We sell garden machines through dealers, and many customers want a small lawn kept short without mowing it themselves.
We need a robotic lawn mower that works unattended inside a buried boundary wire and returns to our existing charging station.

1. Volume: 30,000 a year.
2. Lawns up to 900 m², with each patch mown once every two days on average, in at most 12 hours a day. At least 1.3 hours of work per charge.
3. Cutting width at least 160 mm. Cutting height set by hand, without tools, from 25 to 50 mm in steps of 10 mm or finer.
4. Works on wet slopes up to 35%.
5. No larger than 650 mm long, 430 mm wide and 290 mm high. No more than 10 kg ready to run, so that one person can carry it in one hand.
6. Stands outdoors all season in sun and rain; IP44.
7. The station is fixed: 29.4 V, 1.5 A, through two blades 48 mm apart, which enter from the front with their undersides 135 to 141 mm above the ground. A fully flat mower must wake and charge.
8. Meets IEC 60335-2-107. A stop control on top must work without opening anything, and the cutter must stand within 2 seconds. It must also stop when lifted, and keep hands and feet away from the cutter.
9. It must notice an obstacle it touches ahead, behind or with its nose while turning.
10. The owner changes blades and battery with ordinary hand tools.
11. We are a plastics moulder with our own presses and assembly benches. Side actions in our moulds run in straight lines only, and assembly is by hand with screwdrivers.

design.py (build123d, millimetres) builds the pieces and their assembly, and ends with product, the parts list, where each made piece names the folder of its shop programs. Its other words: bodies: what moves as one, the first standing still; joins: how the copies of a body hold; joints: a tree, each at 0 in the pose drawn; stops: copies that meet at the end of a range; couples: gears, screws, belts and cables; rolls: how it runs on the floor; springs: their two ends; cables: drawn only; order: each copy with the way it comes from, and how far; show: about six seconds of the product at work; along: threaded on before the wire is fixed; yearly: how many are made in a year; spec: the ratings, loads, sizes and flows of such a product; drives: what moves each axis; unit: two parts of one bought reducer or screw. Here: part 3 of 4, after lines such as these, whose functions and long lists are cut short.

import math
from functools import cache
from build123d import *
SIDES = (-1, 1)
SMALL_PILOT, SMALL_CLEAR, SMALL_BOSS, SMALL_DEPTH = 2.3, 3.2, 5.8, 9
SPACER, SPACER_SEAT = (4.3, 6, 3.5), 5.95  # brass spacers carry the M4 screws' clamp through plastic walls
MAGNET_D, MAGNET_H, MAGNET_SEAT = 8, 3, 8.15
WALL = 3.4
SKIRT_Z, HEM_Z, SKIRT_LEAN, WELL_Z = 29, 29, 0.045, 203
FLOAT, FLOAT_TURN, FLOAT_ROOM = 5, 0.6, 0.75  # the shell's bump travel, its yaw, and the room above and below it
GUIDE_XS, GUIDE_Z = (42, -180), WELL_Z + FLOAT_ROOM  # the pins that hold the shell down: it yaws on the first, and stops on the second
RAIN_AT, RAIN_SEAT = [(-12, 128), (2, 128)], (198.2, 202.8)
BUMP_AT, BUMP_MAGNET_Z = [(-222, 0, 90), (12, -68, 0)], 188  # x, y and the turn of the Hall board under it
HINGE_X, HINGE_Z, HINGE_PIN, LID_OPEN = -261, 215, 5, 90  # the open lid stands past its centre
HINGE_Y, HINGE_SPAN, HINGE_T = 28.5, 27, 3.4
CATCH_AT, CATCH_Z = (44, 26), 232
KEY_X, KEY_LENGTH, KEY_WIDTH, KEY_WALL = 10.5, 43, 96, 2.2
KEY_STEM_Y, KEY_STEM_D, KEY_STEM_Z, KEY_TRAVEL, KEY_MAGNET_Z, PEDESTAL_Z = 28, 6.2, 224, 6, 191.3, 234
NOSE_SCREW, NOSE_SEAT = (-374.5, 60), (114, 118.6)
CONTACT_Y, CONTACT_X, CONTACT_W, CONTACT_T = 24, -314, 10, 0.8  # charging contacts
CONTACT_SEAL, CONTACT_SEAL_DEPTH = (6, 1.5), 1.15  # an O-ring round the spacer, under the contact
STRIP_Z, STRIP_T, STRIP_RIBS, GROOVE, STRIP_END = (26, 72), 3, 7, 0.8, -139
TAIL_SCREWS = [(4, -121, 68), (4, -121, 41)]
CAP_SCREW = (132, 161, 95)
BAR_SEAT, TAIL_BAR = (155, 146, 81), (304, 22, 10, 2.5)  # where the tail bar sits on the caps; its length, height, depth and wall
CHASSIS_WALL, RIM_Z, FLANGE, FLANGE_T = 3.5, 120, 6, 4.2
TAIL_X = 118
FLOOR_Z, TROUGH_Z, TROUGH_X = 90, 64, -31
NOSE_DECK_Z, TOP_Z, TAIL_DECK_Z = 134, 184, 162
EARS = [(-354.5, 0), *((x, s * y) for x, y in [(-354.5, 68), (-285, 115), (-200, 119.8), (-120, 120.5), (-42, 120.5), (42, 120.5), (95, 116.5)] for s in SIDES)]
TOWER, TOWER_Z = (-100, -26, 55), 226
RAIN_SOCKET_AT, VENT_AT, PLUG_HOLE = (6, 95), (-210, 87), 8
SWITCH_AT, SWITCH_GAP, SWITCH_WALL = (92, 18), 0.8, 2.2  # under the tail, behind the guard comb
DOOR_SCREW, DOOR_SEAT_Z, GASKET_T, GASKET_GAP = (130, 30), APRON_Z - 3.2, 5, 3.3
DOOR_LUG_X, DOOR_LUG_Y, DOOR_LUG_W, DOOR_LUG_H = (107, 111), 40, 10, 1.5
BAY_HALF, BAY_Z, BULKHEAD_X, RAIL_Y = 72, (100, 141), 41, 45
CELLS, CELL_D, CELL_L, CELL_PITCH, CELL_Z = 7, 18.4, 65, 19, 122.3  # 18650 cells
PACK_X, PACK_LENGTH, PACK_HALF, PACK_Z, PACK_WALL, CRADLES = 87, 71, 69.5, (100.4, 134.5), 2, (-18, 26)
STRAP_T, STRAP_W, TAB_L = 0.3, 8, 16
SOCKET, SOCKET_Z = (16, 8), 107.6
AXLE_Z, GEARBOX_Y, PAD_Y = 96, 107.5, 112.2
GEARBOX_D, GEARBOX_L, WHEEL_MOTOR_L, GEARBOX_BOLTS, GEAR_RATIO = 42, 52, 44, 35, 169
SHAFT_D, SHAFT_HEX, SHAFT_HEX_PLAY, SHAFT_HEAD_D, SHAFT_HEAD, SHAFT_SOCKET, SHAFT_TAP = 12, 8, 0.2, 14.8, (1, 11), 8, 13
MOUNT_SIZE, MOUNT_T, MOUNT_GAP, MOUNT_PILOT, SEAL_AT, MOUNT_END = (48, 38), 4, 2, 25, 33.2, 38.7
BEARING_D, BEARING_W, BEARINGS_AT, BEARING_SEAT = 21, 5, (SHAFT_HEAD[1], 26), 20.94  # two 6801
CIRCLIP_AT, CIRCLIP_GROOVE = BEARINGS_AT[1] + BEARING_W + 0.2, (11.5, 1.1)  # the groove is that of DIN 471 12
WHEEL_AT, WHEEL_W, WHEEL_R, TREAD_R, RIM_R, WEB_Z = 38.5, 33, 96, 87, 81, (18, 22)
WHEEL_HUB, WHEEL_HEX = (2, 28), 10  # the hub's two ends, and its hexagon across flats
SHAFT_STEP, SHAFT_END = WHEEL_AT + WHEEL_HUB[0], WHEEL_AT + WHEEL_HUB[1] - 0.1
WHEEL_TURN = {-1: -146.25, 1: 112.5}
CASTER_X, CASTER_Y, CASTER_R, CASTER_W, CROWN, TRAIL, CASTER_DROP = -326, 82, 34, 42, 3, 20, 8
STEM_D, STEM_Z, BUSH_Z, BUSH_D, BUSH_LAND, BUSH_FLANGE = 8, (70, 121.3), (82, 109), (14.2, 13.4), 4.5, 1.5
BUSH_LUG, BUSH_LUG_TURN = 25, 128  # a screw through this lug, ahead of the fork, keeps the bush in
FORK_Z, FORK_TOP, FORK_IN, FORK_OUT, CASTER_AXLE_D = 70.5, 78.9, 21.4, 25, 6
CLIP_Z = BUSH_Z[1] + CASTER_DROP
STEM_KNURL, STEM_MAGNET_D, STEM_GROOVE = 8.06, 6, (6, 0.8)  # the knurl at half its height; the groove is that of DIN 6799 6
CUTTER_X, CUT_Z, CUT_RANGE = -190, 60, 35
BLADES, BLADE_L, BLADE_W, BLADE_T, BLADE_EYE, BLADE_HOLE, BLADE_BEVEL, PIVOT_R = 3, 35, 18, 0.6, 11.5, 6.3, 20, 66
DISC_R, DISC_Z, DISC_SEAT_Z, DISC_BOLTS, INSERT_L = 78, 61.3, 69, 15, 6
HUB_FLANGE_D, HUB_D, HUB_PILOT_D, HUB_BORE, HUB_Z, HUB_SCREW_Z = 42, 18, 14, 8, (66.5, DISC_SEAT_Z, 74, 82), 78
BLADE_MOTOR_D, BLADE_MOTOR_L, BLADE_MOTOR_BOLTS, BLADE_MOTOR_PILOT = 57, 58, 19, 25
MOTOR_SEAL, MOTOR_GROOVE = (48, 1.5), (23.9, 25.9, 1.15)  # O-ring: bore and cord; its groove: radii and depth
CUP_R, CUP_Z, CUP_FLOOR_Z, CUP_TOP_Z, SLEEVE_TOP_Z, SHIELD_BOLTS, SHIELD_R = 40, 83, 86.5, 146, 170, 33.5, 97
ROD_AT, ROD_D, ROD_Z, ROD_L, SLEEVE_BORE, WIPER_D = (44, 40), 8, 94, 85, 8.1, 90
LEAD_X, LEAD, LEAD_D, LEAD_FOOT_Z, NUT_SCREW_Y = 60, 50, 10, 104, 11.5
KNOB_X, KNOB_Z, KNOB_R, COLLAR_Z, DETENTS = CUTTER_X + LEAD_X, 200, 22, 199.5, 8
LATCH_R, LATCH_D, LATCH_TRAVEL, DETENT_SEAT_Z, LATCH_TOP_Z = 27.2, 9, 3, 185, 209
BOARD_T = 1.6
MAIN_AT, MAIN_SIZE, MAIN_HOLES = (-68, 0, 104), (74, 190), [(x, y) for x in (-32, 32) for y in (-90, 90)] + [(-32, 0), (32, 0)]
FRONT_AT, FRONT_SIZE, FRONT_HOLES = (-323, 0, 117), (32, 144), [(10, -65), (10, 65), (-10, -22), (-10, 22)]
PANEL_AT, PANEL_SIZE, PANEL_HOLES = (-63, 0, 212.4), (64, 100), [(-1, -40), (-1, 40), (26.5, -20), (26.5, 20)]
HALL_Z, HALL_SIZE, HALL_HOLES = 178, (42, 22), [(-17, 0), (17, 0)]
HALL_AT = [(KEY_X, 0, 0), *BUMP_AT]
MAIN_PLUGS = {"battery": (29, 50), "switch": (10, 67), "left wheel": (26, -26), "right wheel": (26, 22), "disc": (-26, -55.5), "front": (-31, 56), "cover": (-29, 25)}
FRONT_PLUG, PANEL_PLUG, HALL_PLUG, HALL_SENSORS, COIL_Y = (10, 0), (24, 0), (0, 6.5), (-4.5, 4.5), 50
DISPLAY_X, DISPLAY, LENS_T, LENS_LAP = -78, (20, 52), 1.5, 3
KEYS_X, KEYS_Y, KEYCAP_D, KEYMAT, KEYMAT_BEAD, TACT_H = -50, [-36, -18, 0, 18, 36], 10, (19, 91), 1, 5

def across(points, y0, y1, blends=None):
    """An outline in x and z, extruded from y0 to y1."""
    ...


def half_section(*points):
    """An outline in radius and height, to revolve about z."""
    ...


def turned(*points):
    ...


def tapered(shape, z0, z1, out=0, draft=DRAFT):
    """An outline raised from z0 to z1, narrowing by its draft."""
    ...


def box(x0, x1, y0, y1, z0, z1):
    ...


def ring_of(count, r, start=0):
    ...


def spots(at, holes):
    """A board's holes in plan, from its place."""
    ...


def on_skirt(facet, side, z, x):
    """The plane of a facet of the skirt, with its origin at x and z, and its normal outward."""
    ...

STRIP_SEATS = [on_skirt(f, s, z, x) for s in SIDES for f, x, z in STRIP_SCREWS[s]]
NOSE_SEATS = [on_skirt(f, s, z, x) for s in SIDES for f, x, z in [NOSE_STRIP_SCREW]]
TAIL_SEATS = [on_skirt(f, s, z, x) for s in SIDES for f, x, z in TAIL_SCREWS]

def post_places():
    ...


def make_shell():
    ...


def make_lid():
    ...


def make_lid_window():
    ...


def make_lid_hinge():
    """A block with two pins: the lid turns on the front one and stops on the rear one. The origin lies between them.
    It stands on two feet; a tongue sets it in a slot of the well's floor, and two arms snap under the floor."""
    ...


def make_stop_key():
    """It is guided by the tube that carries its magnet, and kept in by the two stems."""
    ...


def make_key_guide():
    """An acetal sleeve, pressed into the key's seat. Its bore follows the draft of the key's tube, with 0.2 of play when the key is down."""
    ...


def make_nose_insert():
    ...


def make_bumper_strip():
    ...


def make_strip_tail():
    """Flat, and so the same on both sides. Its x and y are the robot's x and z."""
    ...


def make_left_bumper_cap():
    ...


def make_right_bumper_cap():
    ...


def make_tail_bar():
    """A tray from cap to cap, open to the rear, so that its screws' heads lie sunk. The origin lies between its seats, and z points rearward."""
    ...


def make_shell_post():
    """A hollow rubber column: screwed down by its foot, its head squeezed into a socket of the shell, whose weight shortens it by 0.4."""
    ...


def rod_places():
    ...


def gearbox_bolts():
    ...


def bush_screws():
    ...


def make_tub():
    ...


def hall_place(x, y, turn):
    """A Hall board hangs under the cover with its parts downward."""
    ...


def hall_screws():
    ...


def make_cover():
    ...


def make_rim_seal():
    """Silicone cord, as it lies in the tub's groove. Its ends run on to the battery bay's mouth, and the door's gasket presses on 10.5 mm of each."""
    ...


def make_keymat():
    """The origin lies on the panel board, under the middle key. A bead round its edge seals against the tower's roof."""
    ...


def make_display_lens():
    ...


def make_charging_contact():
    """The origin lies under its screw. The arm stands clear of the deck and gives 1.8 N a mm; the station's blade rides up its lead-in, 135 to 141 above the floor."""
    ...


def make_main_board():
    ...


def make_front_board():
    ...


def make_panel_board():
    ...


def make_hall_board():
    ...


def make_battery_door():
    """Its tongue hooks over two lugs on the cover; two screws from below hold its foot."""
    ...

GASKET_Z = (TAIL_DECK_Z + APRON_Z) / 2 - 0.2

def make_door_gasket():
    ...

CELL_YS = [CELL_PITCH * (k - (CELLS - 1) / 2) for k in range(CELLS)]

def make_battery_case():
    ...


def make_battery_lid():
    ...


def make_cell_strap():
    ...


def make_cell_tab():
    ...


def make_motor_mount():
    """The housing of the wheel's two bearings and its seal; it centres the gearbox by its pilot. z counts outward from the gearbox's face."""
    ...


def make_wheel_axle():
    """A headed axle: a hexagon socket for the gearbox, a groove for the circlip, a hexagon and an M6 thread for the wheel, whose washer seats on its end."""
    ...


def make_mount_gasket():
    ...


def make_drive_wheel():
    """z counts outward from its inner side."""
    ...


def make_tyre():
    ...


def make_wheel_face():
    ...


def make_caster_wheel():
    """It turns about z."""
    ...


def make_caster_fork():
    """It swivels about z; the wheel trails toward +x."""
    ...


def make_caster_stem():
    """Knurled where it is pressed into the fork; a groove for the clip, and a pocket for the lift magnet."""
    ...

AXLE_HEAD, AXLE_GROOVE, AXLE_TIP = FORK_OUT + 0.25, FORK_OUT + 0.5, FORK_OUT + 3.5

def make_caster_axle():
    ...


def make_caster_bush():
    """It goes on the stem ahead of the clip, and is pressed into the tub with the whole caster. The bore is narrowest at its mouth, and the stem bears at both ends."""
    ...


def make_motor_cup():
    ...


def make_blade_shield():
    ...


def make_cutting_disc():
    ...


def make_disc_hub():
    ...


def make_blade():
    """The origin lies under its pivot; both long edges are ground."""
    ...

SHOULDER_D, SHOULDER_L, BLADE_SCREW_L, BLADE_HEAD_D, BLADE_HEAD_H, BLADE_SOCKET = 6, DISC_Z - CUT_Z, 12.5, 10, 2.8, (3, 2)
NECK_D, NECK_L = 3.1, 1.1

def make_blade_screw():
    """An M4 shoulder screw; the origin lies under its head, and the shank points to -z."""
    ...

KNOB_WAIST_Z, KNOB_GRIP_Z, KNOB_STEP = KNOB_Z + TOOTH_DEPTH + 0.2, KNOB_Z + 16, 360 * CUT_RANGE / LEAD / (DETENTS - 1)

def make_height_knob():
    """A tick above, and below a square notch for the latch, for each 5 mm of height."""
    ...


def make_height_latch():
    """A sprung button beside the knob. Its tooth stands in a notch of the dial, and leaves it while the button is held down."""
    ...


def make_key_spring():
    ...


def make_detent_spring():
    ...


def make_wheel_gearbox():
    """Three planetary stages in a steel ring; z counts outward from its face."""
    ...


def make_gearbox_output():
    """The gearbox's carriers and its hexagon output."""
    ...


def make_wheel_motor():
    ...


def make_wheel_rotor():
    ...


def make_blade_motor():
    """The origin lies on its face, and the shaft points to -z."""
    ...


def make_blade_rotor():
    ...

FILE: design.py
def make_height_screw():
    roof, top = TOP_Z - CHASSIS_WALL - 0.3, KNOB_GRIP_Z - 0.5
    with BuildPart() as screw:
        revolve(half_section((0, LEAD_FOOT_Z - 8), (2.5, LEAD_FOOT_Z - 8), (3, LEAD_FOOT_Z - 7.5), (3, LEAD_FOOT_Z), (LEAD_D / 2, LEAD_FOOT_Z), (LEAD_D / 2, roof), (4, roof), (4, top - 0.5), (3.5, top),
                             (2, top), (2, top - 11), (0, top - 11)), Axis.Z)
        add(box(3, 5, -5, 5, KNOB_Z, top), mode=Mode.SUBTRACT)
    return screw.part


def make_height_nut():
    with BuildPart() as nut:
        revolve(half_section((LEAD_D / 2 + 0.05, 0), (15, 0), (15, 3), (8, 3), (8, 18), (LEAD_D / 2 + 0.05, 18)), Axis.Z)
        with Locations(*((0, s * NUT_SCREW_Y, 3) for s in SIDES)):
            Hole(SMALL_CLEAR / 2, 3)
    return nut.part


def lip_seal(inner, outer, width):
    i, o = inner / 2, outer / 2
    with BuildPart() as seal:
        revolve(half_section((o, 0), (o, width), (i + 1, width), (i - 0.25, width * 0.3), (i + 0.9, width * 0.15), (i + 2, width - 1.3), (o - 1.3, width - 1.3), (o - 1.3, 0)), Axis.Z)
    return seal.part


def make_shaft_seal():
    return lip_seal(SHAFT_D, 22.25, 5)


def make_cup_seal():
    return lip_seal(2 * CUP_R - 0.8, WIPER_D + 0.35, 6)


def tube(inner, outer, length):
    with BuildPart() as ring:
        Cylinder(outer / 2, length, align=(Align.CENTER, Align.CENTER, Align.MIN))
        if inner:
            Hole(inner / 2, length)
    return ring.part


def make_insert():
    with BuildPart() as insert:
        revolve(half_section((2, 0), (2.5, 0), (2.5, -INSERT_L), (2, -INSERT_L)), Axis.Z)
    return insert.part


RAIN_THREADS, RAIN_PLUG_Z, RAIN_PLUG_L = ((0, -9), (4, 10)), 17, 22


def make_rain_socket():
    """An M8 panel connector, IEC 61076-2-104, with a groove for its O-ring; the top of the wall is z = 0."""
    (_, low), (_, high) = RAIN_THREADS
    with BuildPart() as socket:
        revolve(half_section((0, low), (4, low), (4, 1.5), (6.4, 1.5), (6.4, 0), (7.5, 0), (7.5, 3), (4, 3), (4, high), (0, high)), Axis.Z)
    return socket.part


def make_rain_plug():
    low, high = RAIN_THREADS[1]
    with BuildPart() as plug:
        revolve(half_section((4, low), (5, low), (5, 12), (4.5, 12), (4.5, 21), (3.5, 22), (0, 22), (0, high), (4, high)), Axis.Z)
        add(Solid.make_cone(4, 2.8, RAIN_PLUG_L, Plane(origin=(0, 0, RAIN_PLUG_Z), z_dir=(-1, 0, 0))))
    return plug.part


def make_socket_nut():
    """ISO 4035 M8 x 1."""
    with BuildPart() as nut:
        with BuildSketch():
            RegularPolygon(6.5, 6, major_radius=False)
        extrude(amount=4)
        Hole(4, 4)
    return nut.part


def make_vent():
    """For a hole of 8; the top of the wall is z = 0."""
    with BuildPart() as vent:
        revolve(half_section((0, 6), (6.5, 6), (7.5, 5), (7.5, 0), (6.4, 0), (6.4, 1.5), (3.98, 1.5), (3.98, -CHASSIS_WALL), (4.7, -CHASSIS_WALL), (4.7, -4), (3.6, -6.5), (3, -6.5), (3, 3), (0, 3)), Axis.Z)
    return vent.part


def make_switch_gasket():
    with BuildPart() as gasket:
        with BuildSketch():
            Rectangle(23, 17)
            Rectangle(19, 12.7, mode=Mode.SUBTRACT)
        extrude(amount=SWITCH_GAP + 0.2)
    return gasket.part


def make_main_switch():
    with BuildPart() as switch:
        add([box(-10.5, 10.5, -7.5, 7.5, 0, 2), box(-9.5, 9.5, -6.35, 6.35, -11, 0), across([(-8.3, 2), (-8.3, 3), (8.3, 5), (8.3, 2)], -5, 5)])
        add([box(x - 0.4, x + 0.4, -2.4, 2.4, -17, -11) for x in (-3.5, 3.5)])
    return switch.part


BLADE_YS = (-5, 0, 5)


def make_battery_plug():
    """Three blades on a body that snaps into the bulkhead. The origin lies on the mating face."""
    w, h = SOCKET
    back = PACK_X - PACK_LENGTH / 2 - BULKHEAD_X
    with BuildPart() as plug:
        add([box(-back - 6, -2, 0.15 - w / 2, w / 2 - 0.15, 0.15 - h / 2, h / 2 - 0.15), box(1.3 - back, 3.3 - back, -w / 2 - 2, w / 2 + 2, -h / 2 - 2, h / 2 + 2)])
        add(across([(-back - 5, 0.5 - h / 2), (-back - 5, h / 2 - 0.5), (-back - 1.3, h / 2 + 0.6), (-back - 1.3, -h / 2 - 0.6)], -3, 3))
        add([tapered(([(-3, y + 0.4), (6, y + 0.4), (7, y + 0.1), (7, y - 0.1), (6, y - 0.4), (-3, y - 0.4)], [0] * 6), -2.5, 2.5, draft=0) for y in BLADE_YS])
    return plug.part


def make_battery_socket():
    """Its flange lies on the case; the mouths of its three slots are flared."""
    w, h = SOCKET
    with BuildPart() as socket:
        add([box(0, 10, 0.05 - w / 2, w / 2 - 0.05, 0.05 - h / 2, h / 2 - 0.05), box(-1.2, 0.15, -w / 2 - 2, w / 2 + 2, -h / 2 - 1.5, h / 2 + 1.5)])
        add([tapered(([(-1.2, y + 1.3), (0.5, y + 0.42), (8, y + 0.42), (8, y - 0.42), (0.5, y - 0.42), (-1.2, y - 1.3)], [0] * 6), -3.2, 3.2, draft=0) for y in BLADE_YS], mode=Mode.SUBTRACT)
    return socket.part


def make_protection_board():
    with BuildPart() as module:
        add([box(-19, 19, -50, 50, 0, 1.6), box(-11, 11, -42, 42, 1.6, 5)])
    return module.part


def make_cell():
    with BuildPart() as cell:
        revolve(half_section((0, 0), (8.8, 0), (CELL_D / 2, 0.5), (CELL_D / 2, 63.3), (8.8, 63.8), (3.3, 63.8), (3.3, CELL_L), (0, CELL_L)), Axis.Z)
    return cell.part


def pan_screw(d, length, head, height, point=0.5):
    """A pan head with a cross recess; a long point is a thread-forming screw's."""
    with BuildPart() as screw:
        revolve(half_section((0, -length), (d * (0.1 if point > 1 else 0.39), -length), (d / 2, point - length), (d / 2, 0), (head / 2, 0), (head / 2, height * 0.5), (head * 0.44, height * 0.78), (head * 0.31, height), (0, height)), Axis.Z)
        for turn in (0, 90):
            add(Rot(0, 0, turn) * across([(-d * 0.55, height), (d * 0.55, height), (d * 0.15, height * 0.25), (-d * 0.15, height * 0.25)], -d * 0.12, d * 0.12), mode=Mode.SUBTRACT)
    return screw.part


def socket_screw(d, length, head, height, key, button=False):
    crown = [(head / 2, 0.35), (head * 0.42, height * 0.6), (head * 0.24, height)] if button else [(head / 2, height * 0.9), (head * 0.45, height)]
    with BuildPart() as screw:
        revolve(half_section((0, -length), (d * 0.39, -length), (d / 2, d * 0.12 - length), (d / 2, 0), *([(head / 2, 0), *crown] if height else []), (0, height)), Axis.Z)
        with BuildSketch(Plane.XY.offset(height)):
            RegularPolygon(key / 2, 6, major_radius=False)
        extrude(amount=-key * 0.6, mode=Mode.SUBTRACT)
    return screw.part


def make_nut():
    """ISO 10511 M4."""
    with BuildPart() as nut:
        with BuildSketch():
            RegularPolygon(3.5, 6, major_radius=False)
        extrude(amount=3.2)
        add(turned((0, 3.2), (3.3, 3.2), (2.8, 5), (0, 5)))
        Hole(2, 5)
    return nut.part


def e_clip(groove, outer, thickness):
    with BuildPart() as clip:
        with BuildSketch():
            Circle(outer / 2)
            Circle(groove / 2, mode=Mode.SUBTRACT)
            Polygon((0, -groove * 0.42), (outer, -groove * 0.5), (outer, groove * 0.5), (0, groove * 0.42), align=None, mode=Mode.SUBTRACT)
        extrude(amount=thickness)
    return clip.part


def make_circlip():
    """DIN 471 12, as it sits in its groove."""
    with BuildPart() as clip:
        with BuildSketch():
            with Locations((-0.3, 0)):
                Circle(7.2)
            with Locations(*((7.2, s * 2.3) for s in SIDES)):
                Circle(1.7)
                Circle(0.85, mode=Mode.SUBTRACT)
            Circle(CIRCLIP_GROOVE[0] / 2, mode=Mode.SUBTRACT)
            with Locations((7, 0)):
                Rectangle(6, 1.6, mode=Mode.SUBTRACT)
        extrude(amount=1)
    return clip.part


def make_guide_rod():
    with BuildPart() as dowel:
        Cylinder(ROD_D / 2, ROD_L, align=(Align.CENTER, Align.CENTER, Align.MIN))
        chamfer(dowel.edges().filter_by(GeomType.CIRCLE), 0.8)
    return dowel.part


def o_ring(inner, cord):
    with BuildPart() as ring:
        Torus((inner + cord) / 2, cord / 2)
    return ring.part


# ---------------------------------------------------------------- places

UP, DOWN, BACK, FORWARD = [0, 0, 1], [0, 0, -1], [1, 0, 0], [-1, 0, 0]
FLIP = Rot(180, 0, 0)
DRIVES = [Location(Plane(origin=(0, s * GEARBOX_Y, AXLE_Z), x_dir=(-s, 0, 0), z_dir=(0, s, 0))) for s in SIDES]
SPINS = [drive * Rot(0, 0, WHEEL_TURN[s]) for drive, s in zip(DRIVES, SIDES)]
CASTERS = [Pos(CASTER_X, s * CASTER_Y) for s in SIDES]
CASTER_AXLES = [caster * Pos(TRAIL, 0, CASTER_R) * Rot(-90 * s, 0, 0) for caster, s in zip(CASTERS, SIDES)]
CUTTER = Pos(CUTTER_X, 0)
PIVOTS = [CUTTER * Rot(0, 0, 360 * k / BLADES) * Pos(PIVOT_R, 0) for k in range(BLADES)]
SKIRT_SEATS = [Location(seat) for seat in STRIP_SEATS + NOSE_SEATS + TAIL_SEATS]
CELL_ENDS = (PACK_X - CELL_L / 2, PACK_X + CELL_L / 2)
facing_back = lambda x, y, z: Location(Plane(origin=(x, y, z), x_dir=(0, 1, 0), z_dir=(1, 0, 0)))
strap_x = lambda at_rear: CELL_ENDS[1] if at_rear else CELL_ENDS[0] - STRAP_T


def tail_place(side):
    """The tail plate lies on the skirt, with its holes on the skirt's."""
    seat, (_, x, z) = on_skirt(TAIL_SCREWS[0][0], side, TAIL_SCREWS[0][2], TAIL_SCREWS[0][1]), TAIL_SCREWS[0]
    return Location(Plane(origin=seat.origin + seat.z_dir * STRIP_T * (side > 0), x_dir=(1, 0, 0), z_dir=seat.z_dir * -side)) * Pos(-x, -z)


if __name__ == "__main__":
    housing_screw, small_screw = pan_screw(3.5, 13, 6.6, 2.9, 2.8), pan_screw(2.9, 9.5, 5.5, 2.4, 2.3)
    pan_m4, button_m4 = pan_screw(4, 12, 8, 3.1), socket_screw(4, 8, 7.6, 2.2, 2.5, True)
    mount_screw, wheel_screw, set_screw = socket_screw(4, 16, 7, 4, 3), socket_screw(6, 12, 10, 6, 5), socket_screw(5, 5, 5, 0, 2.5)
    nut, washer, thick_washer, magnet = make_nut(), tube(4.3, 9, 0.8), tube(4.3, 12, 1.6), tube(0, MAGNET_D, MAGNET_H)
    gearbox, output, motor, rotor, mount, gasket = make_wheel_gearbox(), make_gearbox_output(), make_wheel_motor(), make_wheel_rotor(), make_motor_mount(), make_mount_gasket()
    axle, inner_ring, outer_ring, shaft_seal = make_wheel_axle(), tube(SHAFT_D, 14.9, BEARING_W), tube(15.3, BEARING_D, BEARING_W), make_shaft_seal()
    wheel, tyre, face, wheel_washer = make_drive_wheel(), make_tyre(), make_wheel_face(), tube(6.4, 18, 1.6)
    fork, stem, caster_wheel, caster_axle, bush = make_caster_fork(), make_caster_stem(), make_caster_wheel(), make_caster_axle(), make_caster_bush()
    thrust_washer, stem_clip, axle_clip, lift_magnet = tube(8.4, 16, 1.6), e_clip(STEM_GROOVE[0], 12, 0.7), e_clip(5, 11, 0.7), tube(0, STEM_MAGNET_D, MAGNET_H)
    blade, blade_screw, insert, guide_rod = make_blade(), make_blade_screw(), make_insert(), make_guide_rod()
    cell, cell_strap, cell_tab, hall, contact = make_cell(), make_cell_strap(), make_cell_tab(), make_hall_board(), make_charging_contact()
    post, tail, hinge, key_spring = make_shell_post(), make_strip_tail(), make_lid_hinge(), make_key_spring()
    small_seal, sealing_washer, guide_washer = o_ring(8, 2), tube(4.5, 7, 1), tube(4.3, 15, 1.25)
    spacer, contact_seal, circlip = tube(*SPACER), o_ring(*CONTACT_SEAL), make_circlip()
    on_board = lambda at, holes: [Pos(x, y, at[2] + BOARD_T) for x, y in spots(at, holes)]
    assembly = Compound(children=[
        Location() * make_tub(),  # Chassis tub-1
        Location() * make_cover(),  # Chassis cover-1
        Location() * make_rim_seal(),  # Rim seal-1
        *[Pos(x, y, RIM_Z + CHASSIS_WALL) * housing_screw for x, y in EARS],  # Cover screw
        Pos(*SWITCH_AT, TROUGH_Z - SWITCH_GAP) * FLIP * make_main_switch(),  # Main switch-1
        Pos(*SWITCH_AT, TROUGH_Z - SWITCH_GAP) * make_switch_gasket(),  # Switch gasket-1
        Pos(*RAIN_SOCKET_AT, TOP_Z) * make_rain_socket(),  # Rain socket-1
        Pos(*RAIN_SOCKET_AT, TOP_Z + 0.75) * small_seal,  # Socket seal-1
        Pos(*RAIN_SOCKET_AT, TOP_Z - CHASSIS_WALL - 4) * make_socket_nut(),  # Socket nut-1
        Pos(*RAIN_SOCKET_AT, TOP_Z) * make_rain_plug(),  # Rain plug-1
        Pos(*VENT_AT, TOP_Z) * make_vent(),  # Vent-1
        Pos(*VENT_AT, TOP_Z + 0.75) * small_seal,  # Vent seal-1
        Pos(*MAIN_AT) * make_main_board(),  # Main board-1
        Pos(*FRONT_AT) * make_front_board(),  # Front board-1
        *[at * small_screw for at in on_board(MAIN_AT, MAIN_HOLES) + on_board(FRONT_AT, FRONT_HOLES)],  # Board screw
        Pos(*PANEL_AT) * make_panel_board(),  # Panel board-1
        *[Pos(x, y, PANEL_AT[2]) * FLIP * small_screw for x, y in spots(PANEL_AT, PANEL_HOLES)],  # Panel screw
        Pos(KEYS_X, 0, PANEL_AT[2] + BOARD_T) * make_keymat(),  # Keymat-1
        Pos(DISPLAY_X, 0, TOWER_Z - LENS_T) * make_display_lens(),  # Display lens-1
        *[hall_place(*at) * hall for at in HALL_AT],  # Hall board
        *[Pos(x, y, HALL_Z - BOARD_T) * FLIP * small_screw for x, y in hall_screws()],  # Hall screw
        *[Pos(CONTACT_X, s * CONTACT_Y, NOSE_DECK_Z) * contact for s in SIDES],  # Charging contact
        *[Pos(CONTACT_X, s * CONTACT_Y, NOSE_DECK_Z + CONTACT_T) * pan_m4 for s in SIDES],  # Contact screw
        *[Pos(CONTACT_X, s * CONTACT_Y, NOSE_DECK_Z - CHASSIS_WALL) * spacer for s in SIDES],  # Contact spacer
        *[Pos(CONTACT_X, s * CONTACT_Y, NOSE_DECK_Z - CONTACT_SEAL_DEPTH / 2) * contact_seal for s in SIDES],  # Contact seal
        *[Pos(CONTACT_X, s * CONTACT_Y, NOSE_DECK_Z - CHASSIS_WALL) * FLIP * sealing_washer for s in SIDES],  # Contact washer
        *[Pos(CONTACT_X, s * CONTACT_Y, NOSE_DECK_Z - CHASSIS_WALL - 1) * FLIP * nut for s in SIDES],  # Contact nut

        *[drive * gearbox for drive in DRIVES],  # Wheel gearbox
        *[drive * motor for drive in DRIVES],  # Wheel motor
        *[drive * rotor for drive in DRIVES],  # Wheel rotor
        *[spin * output for spin in SPINS],  # Gearbox output
        *[drive * mount for drive in DRIVES],  # Motor mount
        *[drive * Pos(0, 0, PAD_Y - GEARBOX_Y) * gasket for drive in DRIVES],  # Mount gasket
        *[drive * Pos(x, y, PAD_Y - GEARBOX_Y + MOUNT_GAP + MOUNT_T) * sealing_washer for drive in DRIVES for x, y in gearbox_bolts()],  # Mount washer
        *[drive * Pos(x, y, PAD_Y - GEARBOX_Y + MOUNT_GAP + MOUNT_T + 1) * mount_screw for drive in DRIVES for x, y in gearbox_bolts()],  # Mount screw
        *[drive * Pos(0, 0, z) * outer_ring for drive in DRIVES for z in BEARINGS_AT],  # Bearing outer ring
        *[drive * Pos(0, 0, z) * inner_ring for drive in DRIVES for z in BEARINGS_AT],  # Bearing inner ring
        *[drive * Pos(0, 0, SEAL_AT) * shaft_seal for drive in DRIVES],  # Shaft seal
        *[spin * axle for spin in SPINS],  # Wheel axle
        *[spin * Pos(0, 0, CIRCLIP_AT + 0.05) * circlip for spin in SPINS],  # Axle circlip
        *[spin * Pos(0, 0, WHEEL_AT) * wheel for spin in SPINS],  # Drive wheel
        *[spin * Pos(0, 0, WHEEL_AT) * tyre for spin in SPINS],  # Tyre
        *[spin * Pos(0, 0, WHEEL_AT) * face for spin in SPINS],  # Wheel face
        *[spin * Pos(0, 0, WHEEL_AT + WHEEL_HUB[1]) * wheel_washer for spin in SPINS],  # Wheel washer
        *[spin * Pos(0, 0, WHEEL_AT + WHEEL_HUB[1] + 1.6) * wheel_screw for spin in SPINS],  # Wheel screw

        *[caster * Rot(0, 0, -s * BUSH_LUG_TURN) * bush for caster, s in zip(CASTERS, SIDES)],  # Caster bush
        *[Pos(x, y, BUSH_Z[0] - BUSH_FLANGE) * FLIP * small_screw for x, y in bush_screws()],  # Bush screw
        *[caster * fork for caster in CASTERS],  # Caster fork
        *[caster * stem for caster in CASTERS],  # Caster stem
        *[caster * Pos(0, 0, FORK_TOP) * thrust_washer for caster in CASTERS],  # Thrust washer
        *[caster * Pos(0, 0, CLIP_Z) * Rot(0, 0, 180) * stem_clip for caster in CASTERS],  # Stem clip
        *[caster * Pos(0, 0, STEM_Z[1] - MAGNET_H) * lift_magnet for caster in CASTERS],  # Lift magnet
        *[at * caster_axle for at in CASTER_AXLES],  # Caster axle
        *[at * Pos(0, 0, -AXLE_GROOVE - 0.75) * Rot(0, 0, 180) * axle_clip for at in CASTER_AXLES],  # Axle clip
        *[at * caster_wheel for at in CASTER_AXLES],  # Caster wheel

        *[Pos(x, y, ROD_Z) * guide_rod for x, y in rod_places()],  # Guide rod
        CUTTER * Pos(0, 0, FLOOR_Z + CHASSIS_WALL) * make_cup_seal(),  # Cup seal-1
        CUTTER * make_motor_cup(),  # Motor cup-1
        CUTTER * Pos(0, 0, CUP_FLOOR_Z - MOTOR_GROOVE[2] / 2) * o_ring(*MOTOR_SEAL),  # Motor seal-1
        CUTTER * Pos(0, 0, CUP_FLOOR_Z) * make_blade_motor(),  # Blade motor-1
        CUTTER * Pos(0, 0, CUP_FLOOR_Z) * make_blade_rotor(),  # Blade rotor-1
        *[CUTTER * Pos(x, y, CUP_Z) * FLIP * button_m4 for x, y in ring_of(4, BLADE_MOTOR_BOLTS, 45)],  # Motor screw
        *[CUTTER * Pos(x, y, CUP_Z) * spacer for x, y in ring_of(4, BLADE_MOTOR_BOLTS, 45)],  # Motor spacer

        CUTTER * make_blade_shield(),  # Blade shield-1
        *[CUTTER * Pos(x, y, CUP_Z - 2.5) * FLIP * housing_screw for x, y in ring_of(4, SHIELD_BOLTS)],  # Shield screw
        CUTTER * make_disc_hub(),  # Disc hub-1
        CUTTER * Pos(8.5, 0, HUB_SCREW_Z) * Rot(0, 90, 0) * set_screw,  # Hub set screw-1
        CUTTER * Pos(0, 0, HUB_Z[0]) * FLIP * thick_washer,  # Hub washer-1
        CUTTER * Pos(0, 0, HUB_Z[0] - 1.6) * FLIP * button_m4,  # Hub screw-1
        CUTTER * make_cutting_disc(),  # Cutting disc-1
        *[CUTTER * Pos(x, y, DISC_SEAT_Z - 3) * FLIP * button_m4 for x, y in ring_of(3, DISC_BOLTS, 60)],  # Disc screw
        *[pivot * Pos(0, 0, DISC_Z) * FLIP * insert for pivot in PIVOTS],  # Disc insert
        *[pivot * Pos(0, 0, CUT_Z) * FLIP * blade_screw for pivot in PIVOTS],  # Blade screw
        *[pivot * Pos(0, 0, DISC_Z + INSERT_L) * nut for pivot in PIVOTS],  # Blade nut
        *[pivot * Pos(0, 0, CUT_Z) * blade for pivot in PIVOTS],  # Blade
        Pos(KNOB_X, 0, CUP_TOP_Z + 3) * make_height_nut(),  # Height nut-1
        *[Pos(KNOB_X, s * NUT_SCREW_Y, CUP_TOP_Z + 6) * small_screw for s in SIDES],  # Nut screw
        Pos(KNOB_X, 0) * make_height_screw(),  # Height screw-1
        Pos(KNOB_X, 0, COLLAR_Z - 1.6) * small_seal,  # Knob seal-1
        Pos(KNOB_X, 0) * make_height_knob(),  # Height knob-1
        Pos(KNOB_X, 0, KNOB_GRIP_Z) * thick_washer,  # Knob washer-1
        Pos(KNOB_X, 0, KNOB_GRIP_Z + 1.6) * button_m4,  # Knob screw-1
        Pos(KNOB_X, -LATCH_R, DETENT_SEAT_Z) * make_detent_spring(),  # Detent spring-1
        Pos(KNOB_X, -LATCH_R) * make_height_latch(),  # Height latch-1

        Location() * make_battery_case(),  # Battery case-1
        Location() * make_battery_lid(),  # Battery lid-1
        *[Pos(CELL_ENDS[k % 2], y, CELL_Z) * Rot(0, -90 if k % 2 else 90, 0) * cell for k, y in enumerate(CELL_YS)],  # Cell
        *[facing_back(strap_x(k % 2 == 0), y + CELL_PITCH / 2, CELL_Z) * cell_strap for k, y in enumerate(CELL_YS[:-1])],  # Cell strap
        *[facing_back(strap_x(k), CELL_YS[-k], CELL_Z - TAB_L / 4) * Rot(0, 0, 90) * cell_tab for k in (0, 1)],  # Cell tab
        Pos(PACK_X + 4, 0, PACK_Z[0] + PACK_WALL) * make_protection_board(),  # Protection board-1
        Pos(PACK_X - PACK_LENGTH / 2, 0, SOCKET_Z) * make_battery_socket(),  # Battery socket-1
        Pos(PACK_X - PACK_LENGTH / 2, 0, SOCKET_Z) * make_battery_plug(),  # Battery plug-1
        facing_back(TAIL_X - 0.4, 0, GASKET_Z) * make_door_gasket(),  # Door gasket-1
        Location() * make_battery_door(),  # Battery door-1
        *[Pos(DOOR_SCREW[0], s * DOOR_SCREW[1], DOOR_SEAT_Z) * FLIP * small_screw for s in SIDES],  # Door screw

        *[Pos(*at) * post for at in post_places()],  # Shell post
        *[Pos(x, y, z + 3) * housing_screw for x, y, z in post_places()],  # Post screw
        Location() * make_shell(),  # Shell-1
        *[Pos(x, 0, GUIDE_Z) * guide_washer for x in GUIDE_XS],  # Guide washer
        *[Pos(x, 0, GUIDE_Z + 1.25) * housing_screw for x in GUIDE_XS],  # Guide screw
        Location() * make_nose_insert(),  # Nose insert-1
        *[Pos(NOSE_SCREW[0], s * NOSE_SCREW[1], NOSE_SEAT[0]) * FLIP * housing_screw for s in SIDES],  # Nose screw
        Location() * make_bumper_strip(),  # Bumper strip-1
        *[tail_place(s) * tail for s in SIDES],  # Strip tail
        *[seat * Pos(0, 0, STRIP_T) * pan_m4 for seat in SKIRT_SEATS],  # Strip screw
        *[seat * Pos(0, 0, -WALL) * FLIP * Rot(0, 0, 90) * nut for seat in SKIRT_SEATS],  # Strip nut
        Location() * make_left_bumper_cap(),  # Left bumper cap-1
        Location() * make_right_bumper_cap(),  # Right bumper cap-1
        *[Pos(CAP_SCREW[0] - 3, s * CAP_SCREW[1], CAP_SCREW[2]) * Rot(0, -90, 0) * housing_screw for s in SIDES],  # Cap screw
        facing_back(BAR_SEAT[0], 0, BAR_SEAT[2]) * make_tail_bar(),  # Tail bar-1
        *[facing_back(BAR_SEAT[0] + TAIL_BAR[3], s * BAR_SEAT[1], BAR_SEAT[2]) * housing_screw for s in SIDES],  # Bar screw
        *[Pos(x, y, RAIN_SEAT[1]) * pan_m4 for x, y in RAIN_AT],  # Rain electrode
        *[Pos(x, y, RAIN_SEAT[0]) * FLIP * nut for x, y in RAIN_AT],  # Rain nut
        *[Pos(x, y, BUMP_MAGNET_Z) * magnet for x, y, _ in BUMP_AT],  # Bump magnet
        Location() * make_stop_key(),  # Stop key-1
        Pos(KEY_X, 0) * make_key_guide(),  # Key guide-1
        Pos(KEY_X, 0, KEY_MAGNET_Z) * magnet,  # Stop magnet-1
        *[Pos(KEY_X, s * KEY_STEM_Y, PEDESTAL_Z) * key_spring for s in SIDES],  # Key spring
        *[Pos(KEY_X, s * KEY_STEM_Y, KEY_STEM_Z) * FLIP * washer for s in SIDES],  # Key washer
        *[Pos(KEY_X, s * KEY_STEM_Y, KEY_STEM_Z - 0.8) * FLIP * small_screw for s in SIDES],  # Key screw
        Location() * make_lid(),  # Lid-1
        Location() * make_lid_window(),  # Lid window-1
        Pos(*CATCH_AT, CATCH_Z) * magnet,  # Catch magnet-1
        Pos(*CATCH_AT, CATCH_Z - 2.9) * housing_screw,  # Catch screw-1
        *[Pos(HINGE_X + HINGE_SPAN / 2, s * HINGE_Y, HINGE_Z) * Rot(0, 0, 90 - 90 * s) * hinge for s in SIDES],  # Lid hinge
    ])


# ---------------------------------------------------------------- product

BLACK, ORANGE = "#2b2b2d plastic", "#fa5a1e plastic"
WHEEL_GEARMOTOR = "brushless motor 42 mm, 24 V 20 W, with Hall sensors as encoder and a planetary gearbox 169:1"
BLADE_MOTOR = "brushless motor 57 mm, 24 V 80 W 3500 rpm, with Hall sensors as encoder, a thermistor and two 608 bearings"
LEAD_SCREW = "high-helix lead screw 10 x 50 with flange nut"
LEFT_RIGHT = list(zip((1, 2), ("left", "right"), SIDES))


def made(name, material, finish, **more):
    return {name: {"folder": name.lower().replace(" ", "_"), "material": material, "finish": finish, **more}}


def bought(what, *names, **more):
    return {name: {"bought": what, **more} for name in names}


def thread(male, d, pitch, start, end):
    return {"male": male, "d": d, "pitch": pitch, "from": list(start), "to": list(end)}


def copies(name, count, first=1):
    return [f"{name}-{k}" for k in range(first, first + count)]


def each(number, *names):
    return [f"{name}-{number}" for name in names]


def put(names, way, travel, **more):
    return {"put": [names] if isinstance(names, str) else names, "from": list(way), "travel": travel, **more}


def group(name, first, *steps):
    return {"group": name, "steps": [{"put": [first] if isinstance(first, str) else first}, *steps]}


def drive_steps(n, name, s):
    out, inward = [0, s, 0], [0, -s, 0]
    bearing = lambda k: each(2 * n - 2 + k, "Bearing outer ring", "Bearing inner ring")
    return [{"put": each(n, "Wheel gearbox", "Wheel motor", "Wheel rotor", "Gearbox output"), "path": [[0, -11 * s, 0], [0, 0, 70]]},
            group(f"{name} mount", f"Motor mount-{n}", put(bearing(1), inward, 20), put(f"Wheel axle-{n}", inward, 65), put(bearing(2), out, 45), put(f"Axle circlip-{n}", out, 40),
                  put(f"Shaft seal-{n}", out, 40), put(f"Mount gasket-{n}", inward, 10)),
            put(f"@{name} mount", out, 30), put(copies("Mount washer", 4, 4 * n - 3), out, 60), put(copies("Mount screw", 4, 4 * n - 3), out, 60)]


def wheel_steps(n, name, s):
    out = [0, s, 0]
    return [group(f"{name} wheel", f"Drive wheel-{n}", {"put": [f"Tyre-{n}"], "in_place": "poured"}), put(f"@{name} wheel", out, 30),  # the tyre is injected round the wheel
            put(f"Wheel washer-{n}", out, 15), put(f"Wheel screw-{n}", out, 25), put(f"Wheel face-{n}", out, 25)]


def caster_steps(n, name, s):
    return [group(f"{name} caster", f"Caster fork-{n}", put(f"Caster stem-{n}", UP, 20), put(f"Lift magnet-{n}", UP, 10), put(f"Thrust washer-{n}", UP, 50), put(f"Caster bush-{n}", UP, 50), put(f"Stem clip-{n}", BACK, 20),
                  put(f"Caster wheel-{n}", DOWN, 50), put(f"Caster axle-{n}", [0, s, 0], 62), put(f"Axle clip-{n}", BACK, 20)),
            put(f"@{name} caster", DOWN, 110), put(f"Bush screw-{n}", DOWN, 95)]


PIECES = {
    **made("Shell", "ASA", BLACK), **made("Lid", "ASA", ORANGE), **made("Nose insert", "ASA", ORANGE), **made("Lid window", "PC", "#3c4448 plastic"),
    **made("Lid hinge", "PA6-GF30", BLACK), **made("Stop key", "PC-ABS", "#b4202e plastic"), **made("Key spring", "stainless steel 304", "stainless steel"),
    **made("Key guide", "acetal (POM)", "white plastic"),
    **made("Bumper strip", "PP", "#222224 plastic"), **made("Strip tail", "PP", "#222224 plastic"), **made("Tail bar", "PP-GF30", BLACK),
    **made("Left bumper cap", "ASA", "#38383b plastic"), **made("Right bumper cap", "ASA", "#38383b plastic"), **made("Shell post", "rubber EPDM", "black rubber"),
    **made("Chassis tub", "PP-GF30", BLACK), **made("Chassis cover", "PC-ABS", BLACK), **made("Keymat", "silicone", "grey rubber"), **made("Display lens", "PC", "clear"),
    **made("Charging contact", "phosphor bronze", "nickel"),
    **made("Main board", "FR4", "green"), **made("Front board", "FR4", "green"), **made("Panel board", "FR4", "green"), **made("Hall board", "FR4", "green"),
    **made("Battery door", "PP", "#38383b plastic"), **made("Door gasket", "foam", "black rubber"),
    **made("Battery case", "PC-ABS V0", BLACK), **made("Battery lid", "PC-ABS V0", BLACK),
    **made("Cell strap", "steel DC01", "nickel"), **made("Cell tab", "steel DC01", "nickel"),
    **made("Motor mount", "PBT-GF30", BLACK), **made("Mount gasket", "rubber EPDM", "black rubber"),
    **made("Wheel axle", "stainless steel 304", "stainless steel", threads=[thread(False, 6, 1, (0, 0, SHAFT_END), (0, 0, SHAFT_END - SHAFT_TAP))]),
    **made("Drive wheel", "PP-GF30", BLACK), **made("Tyre", "TPE", "black rubber"), **made("Wheel face", "ASA", "#c4c4c2 plastic"),
    **made("Caster fork", "PA6-GF30", BLACK), **made("Caster wheel", "PP", BLACK), **made("Caster bush", "acetal (POM)", "white plastic"),
    **made("Caster stem", "stainless steel 304", "stainless steel"), **made("Caster axle", "stainless steel 304", "stainless steel"),
    **made("Motor cup", "PP-GF30", BLACK), **made("Blade shield", "PP", BLACK), **made("Cutting disc", "PA6-GF30", BLACK),
    **made("Disc hub", "aluminium 6061-T6", "aluminium"), **made("Blade", "stainless steel 420", "stainless steel"),
    **made("Blade screw", "stainless steel 420", "stainless steel", threads=[thread(True, 4, 0.7, (0, 0, -SHOULDER_L - NECK_L), (0, 0, -SHOULDER_L - BLADE_SCREW_L))]),
    **made("Height knob", "PA6-GF30", ORANGE), **made("Height latch", "acetal (POM)", ORANGE), **made("Detent spring", "stainless steel 304", "stainless steel"),
    # the bought machine screws that have no lock nut come with a dry thread-lock patch
    **bought("TAPPING 3.5x13", "Cover screw", "Shield screw", "Post screw", "Guide screw", "Nose screw", "Cap screw", "Bar screw", "Catch screw"),
    **bought("TAPPING 2.9x9.5", "Board screw", "Panel screw", "Hall screw", "Nut screw", "Door screw", "Key screw", "Bush screw"),
    **bought("ISO7045 M4x12", "Strip screw", finish="blackened steel"), **bought("ISO7045 M4x12", "Contact screw", "Rain electrode", finish="stainless steel"),
    **bought("ISO10511 M4", "Strip nut", "Contact nut", "Rain nut", "Blade nut"), **bought("ISO7380 M4x8", "Motor screw", "Hub screw", "Disc screw", "Knob screw", finish="stainless steel"),
    **bought("ISO4762 M4x16", "Mount screw", finish="stainless steel"), **bought("ISO4762 M6x12", "Wheel screw", finish="stainless steel"),
    **bought("ISO4026 M5x5", "Hub set screw"), **bought("INSERT M4x6", "Disc insert"),
    **bought("thick washer DIN 7349 4.3 x 12 x 1.6", "Hub washer", "Knob washer", material="stainless steel 304", finish="stainless steel", grams=1.2),
    **bought("bonded sealing washer M4, 4.5 x 7 x 1, a steel ring with an NBR lip", "Mount washer", "Contact washer", material="stainless steel 304", finish="stainless steel", grams=0.15),
    **bought("brass spacer {} x {} x {}".format(*SPACER), "Contact spacer", "Motor spacer", material="brass C360", finish="nickel", grams=0.4),
    **bought("circlip DIN 471 12 x 1", "Axle circlip", material="spring steel", finish="blackened steel", grams=0.5, flexible=True),
    **bought("fender washer 4.3 x 15 x 1.25", "Guide washer", material="stainless steel 304", finish="stainless steel", grams=1.6),
    **bought("ISO7089 M4", "Key washer"), **bought("ISO7089 M8", "Thrust washer"),
    **bought("large washer ISO 7093 6.4 x 18", "Wheel washer", material="stainless steel 304", finish="stainless steel", grams=3),
    **bought("DIN6799 6", "Stem clip", finish="stainless steel"), **bought("DIN6799 5", "Axle clip", finish="stainless steel"), **bought(f"ISO2338 {ROD_D}x{ROD_L}", "Guide rod"),
    **bought("ball bearing 6801-2RS, 12 x 21 x 5", "Bearing outer ring", "Bearing inner ring", material="bearing steel 100Cr6", finish="steel", grams=3),
    **bought("ORING 8x2", "Knob seal", "Vent seal", "Socket seal"), **bought("ORING {}x{}".format(*MOTOR_SEAL), "Motor seal"), **bought("ORING {}x{}".format(*CONTACT_SEAL), "Contact seal"),
    **bought("MAGNET 8x3", "Bump magnet", "Stop magnet", "Catch magnet"), **bought("MAGNET 6x3", "Lift magnet"),
    **bought("SWITCH rocker", "Main switch"), **bought("lithium-ion cell 18650, 3.6 V 2.9 Ah, in a nickel-plated steel can", "Cell", material="steel DC01", finish="#3c78b4 plastic", grams=46),
    **bought("radial shaft seal 12 x 22 x 5", "Shaft seal", material="rubber NBR", finish="black rubber", grams=2),
    **bought("wiper seal 80 x 90 x 6", "Cup seal", material="rubber NBR", finish="black rubber", grams=8),
    **bought("silicone seal cord 3 mm", "Rim seal", material="silicone", finish="white rubber", grams=9),
    **bought("gasket for a sealed rocker switch", "Switch gasket", material="rubber EPDM", finish="black rubber", grams=0.4),
    **bought("sealed M8 panel connector IP67, with leads", "Rain socket", material="brass C360", finish="nickel", grams=7, threads=[thread(True, 8, 1, (0, 0, a), (0, 0, b)) for a, b in RAIN_THREADS]),
    **bought("angled M8 cable connector IP67", "Rain plug", material="PA6", finish="black plastic", grams=5, threads=[thread(False, 8, 1, *((0, 0, z) for z in RAIN_THREADS[1]))]), **bought("ISO4035 M8x1", "Socket nut"),
    **bought("snap-in membrane vent IP67", "Vent", material="PA6", finish="grey plastic", grams=1),
    **bought("protection board for a 7S lithium-ion battery, 25.2 V 2.9 Ah, 10 A, with balancer, fuse and thermistor", "Protection board", material="FR4", finish="#1c5c34 plastic", grams=25),
    **bought("three-pole blade plug 15 A", "Battery plug", material="PA6", finish="black plastic", grams=5),
    **bought("three-pole blade socket 15 A", "Battery socket", material="PA6", finish="black plastic", grams=4),
    **bought(WHEEL_GEARMOTOR, "Wheel gearbox", material="steel", finish="steel", grams=215, threads=[thread(False, 4, 0.7, (x, y, 0), (x, y, -10)) for x, y in gearbox_bolts()]),
    **bought(WHEEL_GEARMOTOR, "Gearbox output", material="steel", finish="steel", grams=110),
    **bought(WHEEL_GEARMOTOR, "Wheel motor", material="steel", finish="black paint", grams=200),
    **bought(WHEEL_GEARMOTOR, "Wheel rotor", material="steel", finish="steel", grams=55),
    **bought(BLADE_MOTOR, "Blade motor", material="steel", finish="aluminium", grams=480, threads=[thread(False, 4, 0.7, (x, y, 0), (x, y, 9)) for x, y in ring_of(4, BLADE_MOTOR_BOLTS, 45)]),
    **bought(BLADE_MOTOR, "Blade rotor", material="steel", finish="steel", grams=160, threads=[thread(False, 4, 0.7, (0, 0, HUB_Z[0] + 0.5 - CUP_FLOOR_Z), (0, 0, HUB_Z[0] + 11.5 - CUP_FLOOR_Z))]),
    **bought(LEAD_SCREW, "Height screw", material="stainless steel 304", finish="stainless steel", grams=58, threads=[thread(False, 4, 0.7, (0, 0, KNOB_GRIP_Z - 0.5), (0, 0, KNOB_GRIP_Z - 11.5))]),
    **bought(LEAD_SCREW, "Height nut", material="acetal (POM)", finish="white plastic", grams=5),
}

BODIES = {
    "chassis": ["Chassis tub-1"],
    "shell": [*each(1, "Shell", "Nose insert", "Bumper strip", "Left bumper cap", "Right bumper cap", "Tail bar", "Catch screw", "Key guide"), *copies("Strip screw", len(SKIRT_SEATS)), *copies("Strip nut", len(SKIRT_SEATS)),
              *(c for n in (1, 2) for c in each(n, "Nose screw", "Strip tail", "Cap screw", "Bar screw", "Rain electrode", "Rain nut", "Bump magnet", "Lid hinge", "Key spring"))],
    "lid": each(1, "Lid", "Lid window", "Catch magnet"),
    "stop key": [*each(1, "Stop key", "Stop magnet"), *copies("Key washer", 2), *copies("Key screw", 2)],
    "cutter": [*each(1, "Motor cup", "Motor seal", "Blade motor", "Blade shield", "Height nut"), *copies("Motor screw", 4), *copies("Motor spacer", 4), *copies("Shield screw", 4), *copies("Nut screw", 2)],
    "disc": [*each(1, "Blade rotor", "Disc hub", "Hub set screw", "Hub washer", "Hub screw", "Cutting disc"), *copies("Disc screw", 3), *copies("Disc insert", BLADES), *copies("Blade screw", BLADES),
             *copies("Blade nut", BLADES)],
    "knob": each(1, "Height knob", "Height screw", "Knob washer", "Knob screw"),
    "latch": ["Height latch-1"],
    **{f"blade {k}": [f"Blade-{k}"] for k in range(1, BLADES + 1)},
    **{f"{name} wheel": [*each(n, "Gearbox output", "Wheel axle", "Axle circlip", "Drive wheel", "Tyre", "Wheel face", "Wheel washer", "Wheel screw"), *copies("Bearing inner ring", 2, 2 * n - 1)] for n, name, _ in LEFT_RIGHT},
    **{f"{name} rotor": [f"Wheel rotor-{n}"] for n, name, _ in LEFT_RIGHT},
    **{f"{name} caster": each(n, "Caster fork", "Caster stem", "Thrust washer", "Stem clip", "Lift magnet", "Caster axle", "Axle clip") for n, name, _ in LEFT_RIGHT},
    **{f"{name} caster wheel": [f"Caster wheel-{n}"] for n, name, _ in LEFT_RIGHT},
}

JOINS = [
    ["Lid window-1", "Lid-1", "glue"], ["Catch magnet-1", "Lid-1", "glue"], ["Stop magnet-1", "Stop key-1", "glue"], ["Display lens-1", "Chassis cover-1", "glue"],
    ["Vent-1", "Chassis cover-1", "snap"], ["Battery plug-1", "Chassis tub-1", "snap"], ["Cup seal-1", "Chassis tub-1", "press"],
    ["Main switch-1", "Chassis tub-1", "snap"],  # the switch's own catches aren't drawn
    ["Door gasket-1", "Chassis cover-1", "glue"],  # only its upper half is sticky, so that it comes off with the cover
    ["Battery lid-1", "Battery case-1", "weld"], ["Protection board-1", "Battery case-1", "glue"], ["Battery socket-1", "Battery case-1", "glue"],
    ["Cell tab-1", "Cell-1", "weld"], ["Cell tab-2", f"Cell-{CELLS}", "weld"],
    *([f"Cell strap-{k}", f"Cell-{k + j}", "weld"] for k in range(1, CELLS) for j in (0, 1)),
    *([c, "Chassis tub-1", "press"] for c in copies("Caster bush", 2) + copies("Guide rod", 2)),
    *([c, "Chassis cover-1", "press"] for c in copies("Contact spacer", 2)), *([c, "Motor cup-1", "press"] for c in copies("Motor spacer", 4)),
    ["Key guide-1", "Shell-1", "press"], *([c, "Shell-1", "snap"] for c in copies("Lid hinge", 2)),
    *([c, "Shell-1", "glue"] for c in copies("Bump magnet", 2)),
    *([c, "Cutting disc-1", "press"] for c in copies("Disc insert", BLADES)),  # knurled, and melted in with a hot tip
    *([c, "Cutting disc-1", "press"] for c in copies("Blade nut", BLADES)),
    *([f"{ring}-{k}", f"{seat}-{(k + 1) // 2}", "press"] for k in range(1, 5) for ring, seat in (("Bearing outer ring", "Motor mount"), ("Bearing inner ring", "Wheel axle"))),
    *([*each(n, a, b), how] for n in (1, 2) for a, b, how in [("Shaft seal", "Motor mount", "press"), ("Tyre", "Drive wheel", "overmould"), ("Wheel face", "Drive wheel", "snap"), ("Axle circlip", "Wheel axle", "snap"),
                                                               ("Caster stem", "Caster fork", "press"), ("Lift magnet", "Caster stem", "glue")]),
]

KNOB_TURN = 360 * CUT_RANGE / LEAD
JOINTS = [
    *({"name": f"{name} wheel", "type": "hinge", "on": "chassis", "moves": f"{name} wheel", "at": [0, s * (GEARBOX_Y + BEARINGS_AT[1]), AXLE_Z], "axis": [0, -1, 0]} for _, name, s in LEFT_RIGHT),
    *({"name": f"{name} rotor", "type": "hinge", "on": "chassis", "moves": f"{name} rotor", "at": [0, s * (GEARBOX_Y - GEARBOX_L), AXLE_Z], "axis": [0, -1, 0]} for _, name, s in LEFT_RIGHT),
    *({"name": f"{name} caster", "type": "turn-slide", "on": "chassis", "moves": f"{name} caster", "at": [CASTER_X, s * CASTER_Y, FLOOR_Z], "axis": UP, "range": {"slide": [-CASTER_DROP, 0], "turn": [-180, 180]},
       "lifted": True, "holds_by": "load"} for _, name, s in LEFT_RIGHT),
    *({"name": f"{name} caster wheel", "type": "hinge", "on": f"{name} caster", "moves": f"{name} caster wheel", "at": [CASTER_X + TRAIL, s * CASTER_Y, CASTER_R], "axis": [0, -1, 0]} for _, name, s in LEFT_RIGHT),
    {"name": "knob", "type": "hinge", "on": "chassis", "moves": "knob", "at": [KNOB_X, 0, KNOB_Z], "axis": UP, "range": [0, KNOB_TURN], "after": {"latch": LATCH_TRAVEL}, "holds_by": ["Height latch-1", "Height knob-1"]},
    {"name": "latch", "type": "slide", "on": "chassis", "moves": "latch", "at": [KNOB_X, -LATCH_R, COLLAR_Z], "axis": DOWN, "range": [0, LATCH_TRAVEL]},
    {"name": "height", "type": "slide", "on": "chassis", "moves": "cutter", "at": [CUTTER_X + ROD_AT[0], 0, CUP_TOP_Z], "axis": UP, "range": [-CUT_RANGE, 0]},
    {"name": "disc", "type": "hinge", "on": "cutter", "moves": "disc", "at": [CUTTER_X, 0, CUP_FLOOR_Z], "axis": UP},
    *({"name": f"blade {k}", "type": "hinge", "on": "disc", "moves": f"blade {k}", "at": [*tuple(pivot.position)[:2], CUT_Z], "axis": UP} for k, pivot in enumerate(PIVOTS, 1)),
    {"name": "bump", "type": "turn-slide", "on": "chassis", "moves": "shell", "at": [GUIDE_XS[0], 0, WELL_Z], "axis": BACK, "about": UP, "range": {"slide": [-FLOAT, FLOAT], "turn": [-FLOAT_TURN, FLOAT_TURN]}},
    # a magnet keeps the lid shut, and its weight keeps it open
    {"name": "lid", "type": "hinge", "on": "shell", "moves": "lid", "at": [HINGE_X, 0, HINGE_Z], "axis": [0, -1, 0], "range": [0, LID_OPEN], "holds_by": "hand"},
    {"name": "stop", "type": "slide", "on": "shell", "moves": "stop key", "at": [KEY_X, 0, PEDESTAL_Z], "axis": DOWN, "range": [0, KEY_TRAVEL]},
]

STOPS = [
    {"joint": "height", "at": 0, "between": ["Motor cup-1", "Chassis cover-1"]}, {"joint": "height", "at": -CUT_RANGE, "between": ["Motor cup-1", "Chassis tub-1"]},
    {"joint": "latch", "at": 0, "between": ["Height latch-1", "Height knob-1"]}, {"joint": "latch", "at": LATCH_TRAVEL, "between": ["Height latch-1", "Chassis cover-1"]},
    {"joint": "lid", "at": 0, "between": ["Catch magnet-1", "Catch screw-1"]}, {"joint": "lid", "at": LID_OPEN, "between": ["Lid-1", "Lid hinge-1"]},
    {"joint": "stop", "at": 0, "between": ["Key washer-1", "Shell-1"]}, {"joint": "stop", "at": KEY_TRAVEL, "between": ["Stop key-1", "Shell-1"]},
    *({"joint": "bump.slide", "at": s * FLOAT, "between": ["Shell-1", "Chassis cover-1"]} for s in SIDES),
    *({"joint": f"{name} caster.slide", "at": 0, "between": [f"Thrust washer-{n}", f"Caster bush-{n}"]} for n, name, _ in LEFT_RIGHT),
    *({"joint": f"{name} caster.slide", "at": -CASTER_DROP, "between": [f"Stem clip-{n}", f"Caster bush-{n}"]} for n, name, _ in LEFT_RIGHT),
]

ORDER = [
    {"put": ["Chassis tub-1"]}, put("Switch gasket-1", DOWN, 60), put("Main switch-1", DOWN, 60),
    put(["Cup seal-1", *copies("Guide rod", 2)], UP, 40), {"put": ["Battery plug-1"], "path": [[10, 0, 0], [0, 0, 25]]},
    group("cutter", "Motor cup-1", put(copies("Motor spacer", 4), DOWN, 10), put("Motor seal-1", UP, 95), put(["Blade motor-1", "Blade rotor-1"], UP, 110), put(copies("Motor screw", 4), DOWN, 30), put(["Height nut-1", "Height screw-1"], UP, 90), put(copies("Nut screw", 2), UP, 80)),
    put("@cutter", UP, 120),
    *(step for side in LEFT_RIGHT for step in drive_steps(*side)), *(step for side in LEFT_RIGHT for step in caster_steps(*side)),
    put(["Main board-1", "Front board-1"], UP, 120), put(copies("Board screw", len(MAIN_HOLES + FRONT_HOLES)), UP, 120), put("Rim seal-1", UP, 110),
    group("cover", "Chassis cover-1", put(copies("Contact spacer", 2), UP, 100), put(copies("Contact seal", 2), UP, 100), put(["Display lens-1", "Socket seal-1", "Vent seal-1", *copies("Charging contact", 2), *copies("Shell post", 4)], UP, 100), put("Vent-1", UP, 10),
          put(["Rain socket-1", *copies("Contact screw", 2), *copies("Post screw", 4)], UP, 110),
          put(["Keymat-1", "Socket nut-1", *copies("Contact washer", 2), *copies("Hall board", 3)], DOWN, 115), put(["Panel board-1", *copies("Contact nut", 2)], DOWN, 100),
          put(copies("Panel screw", 4) + copies("Hall screw", 6), DOWN, 110)),
    put("@cover", UP, 110), put(copies("Cover screw", len(EARS)), UP, 120),
    put(["Knob seal-1", "Detent spring-1"], UP, 45), put("Height latch-1", UP, 45), put("Height knob-1", UP, 30), put("Knob washer-1", UP, 15), put("Knob screw-1", UP, 25),
    *(step for side in LEFT_RIGHT for step in wheel_steps(*side)),
    put("Disc hub-1", DOWN, 85), {"put": ["Hub set screw-1"], "path": [[20, 0, 0], [0, 0, -80]]}, put("Hub washer-1", DOWN, 70), put("Hub screw-1", DOWN, 80), put("Blade shield-1", DOWN, 90), put(copies("Shield screw", 4), DOWN, 95),
    group("disc", "Cutting disc-1", put(copies("Disc insert", BLADES), DOWN, 15), put(copies("Blade nut", BLADES), UP, 10), put(copies("Blade", BLADES), DOWN, 10), put(copies("Blade screw", BLADES), DOWN, 20)),
    put("@disc", DOWN, 75), put(copies("Disc screw", 3), DOWN, 80),
    group("lid", "Lid-1", put("Lid window-1", UP, 15), put("Catch magnet-1", DOWN, 30), *({"put": [f"Lid hinge-{n}"], "path": [[0, -6 * s, 0], [0, 0, -20]]} for n, _, s in LEFT_RIGHT)),
    group("stop key", "Stop key-1", put("Stop magnet-1", DOWN, 65)),
    group("shell", "Shell-1", put(["Nose insert-1", "Catch screw-1", *copies("Rain electrode", 2)], UP, 140), put([*copies("Nose screw", 2), *copies("Rain nut", 2), *copies("Bump magnet", 2)], DOWN, 175),
          put("Bumper strip-1", FORWARD, 300), *(put(f"Strip tail-{n}", [0, s, 0], 15) for n, _, s in LEFT_RIGHT),
          *(put(f"Strip screw-{k}", tuple(seat.z_axis.direction), 80) for k, seat in enumerate(SKIRT_SEATS, 1)),
          *({"put": [f"Strip nut-{k}"], "path": [list(seat.z_axis.direction * -12), [0, 0, -55]]} for k, seat in enumerate(SKIRT_SEATS, 1)),
          put(["Left bumper cap-1", "Right bumper cap-1"], BACK, 45), {"put": copies("Cap screw", 2), "path": [[-25, 0, 0], [0, 0, -80]]},
          put("Key guide-1", UP, 70), put(copies("Key spring", 2), UP, 30), put("@stop key", UP, 70), put(copies("Key washer", 2), DOWN, 200), put(copies("Key screw", 2), DOWN, 210)),
    put("Rain plug-1", UP, 50), put("@shell", UP, 210), put(copies("Guide washer", 2), UP, 60), put(copies("Guide screw", 2), UP, 70), put("@lid", UP, 80),
    group("cells", copies("Cell", CELLS), put(["Cell strap-1", "Cell strap-3", "Cell strap-5", "Cell tab-2"], BACK, 10), put(["Cell strap-2", "Cell strap-4", "Cell strap-6", "Cell tab-1"], FORWARD, 10)),
    group("battery", "Battery case-1", put("Battery socket-1", FORWARD, 15), put("Protection board-1", UP, 30), put("@cells", UP, 20), put("Battery lid-1", UP, 20)),
    put("Door gasket-1", BACK, 45), put("@battery", BACK, 110), {"put": ["Battery door-1"], "path": [[0, 0, DOOR_LUG_H - 0.05], [55, 0, 0]]}, put(copies("Door screw", 2), DOWN, 100),
    put("Tail bar-1", BACK, 40), put(copies("Bar screw", 2), BACK, 50),
]


def cable(d, finish, start, end, *points):
    """A cable that leaves its first point along start and reaches its last along end. A point is on the chassis unless it names a body."""
    bodies, at = [p[3] if len(p) > 3 else "chassis" for p in points], [Vector(*p[:3]) for p in points]
    ways = [Vector(*start), *((b - p).normalized() + (p - a).normalized() for a, p, b in zip(at, at[1:], at[2:])), Vector(*end)]
    return {"d": d, "finish": finish, "through": [[body, [round(v, 2) for v in p], [round(v, 3) for v in way.normalized()]] for body, p, way in zip(bodies, at, ways)]}


def plug(name, height, dx=0, dy=0):
    """The top of a header on the main board."""
    return MAIN_AT[0] + MAIN_PLUGS[name][0] + dx, MAIN_PLUGS[name][1] + dy, MAIN_AT[2] + BOARD_T + height


def hall_plug(k):
    return tuple((hall_place(*HALL_AT[k]) * Pos(*HALL_PLUG, BOARD_T + PH)).position)
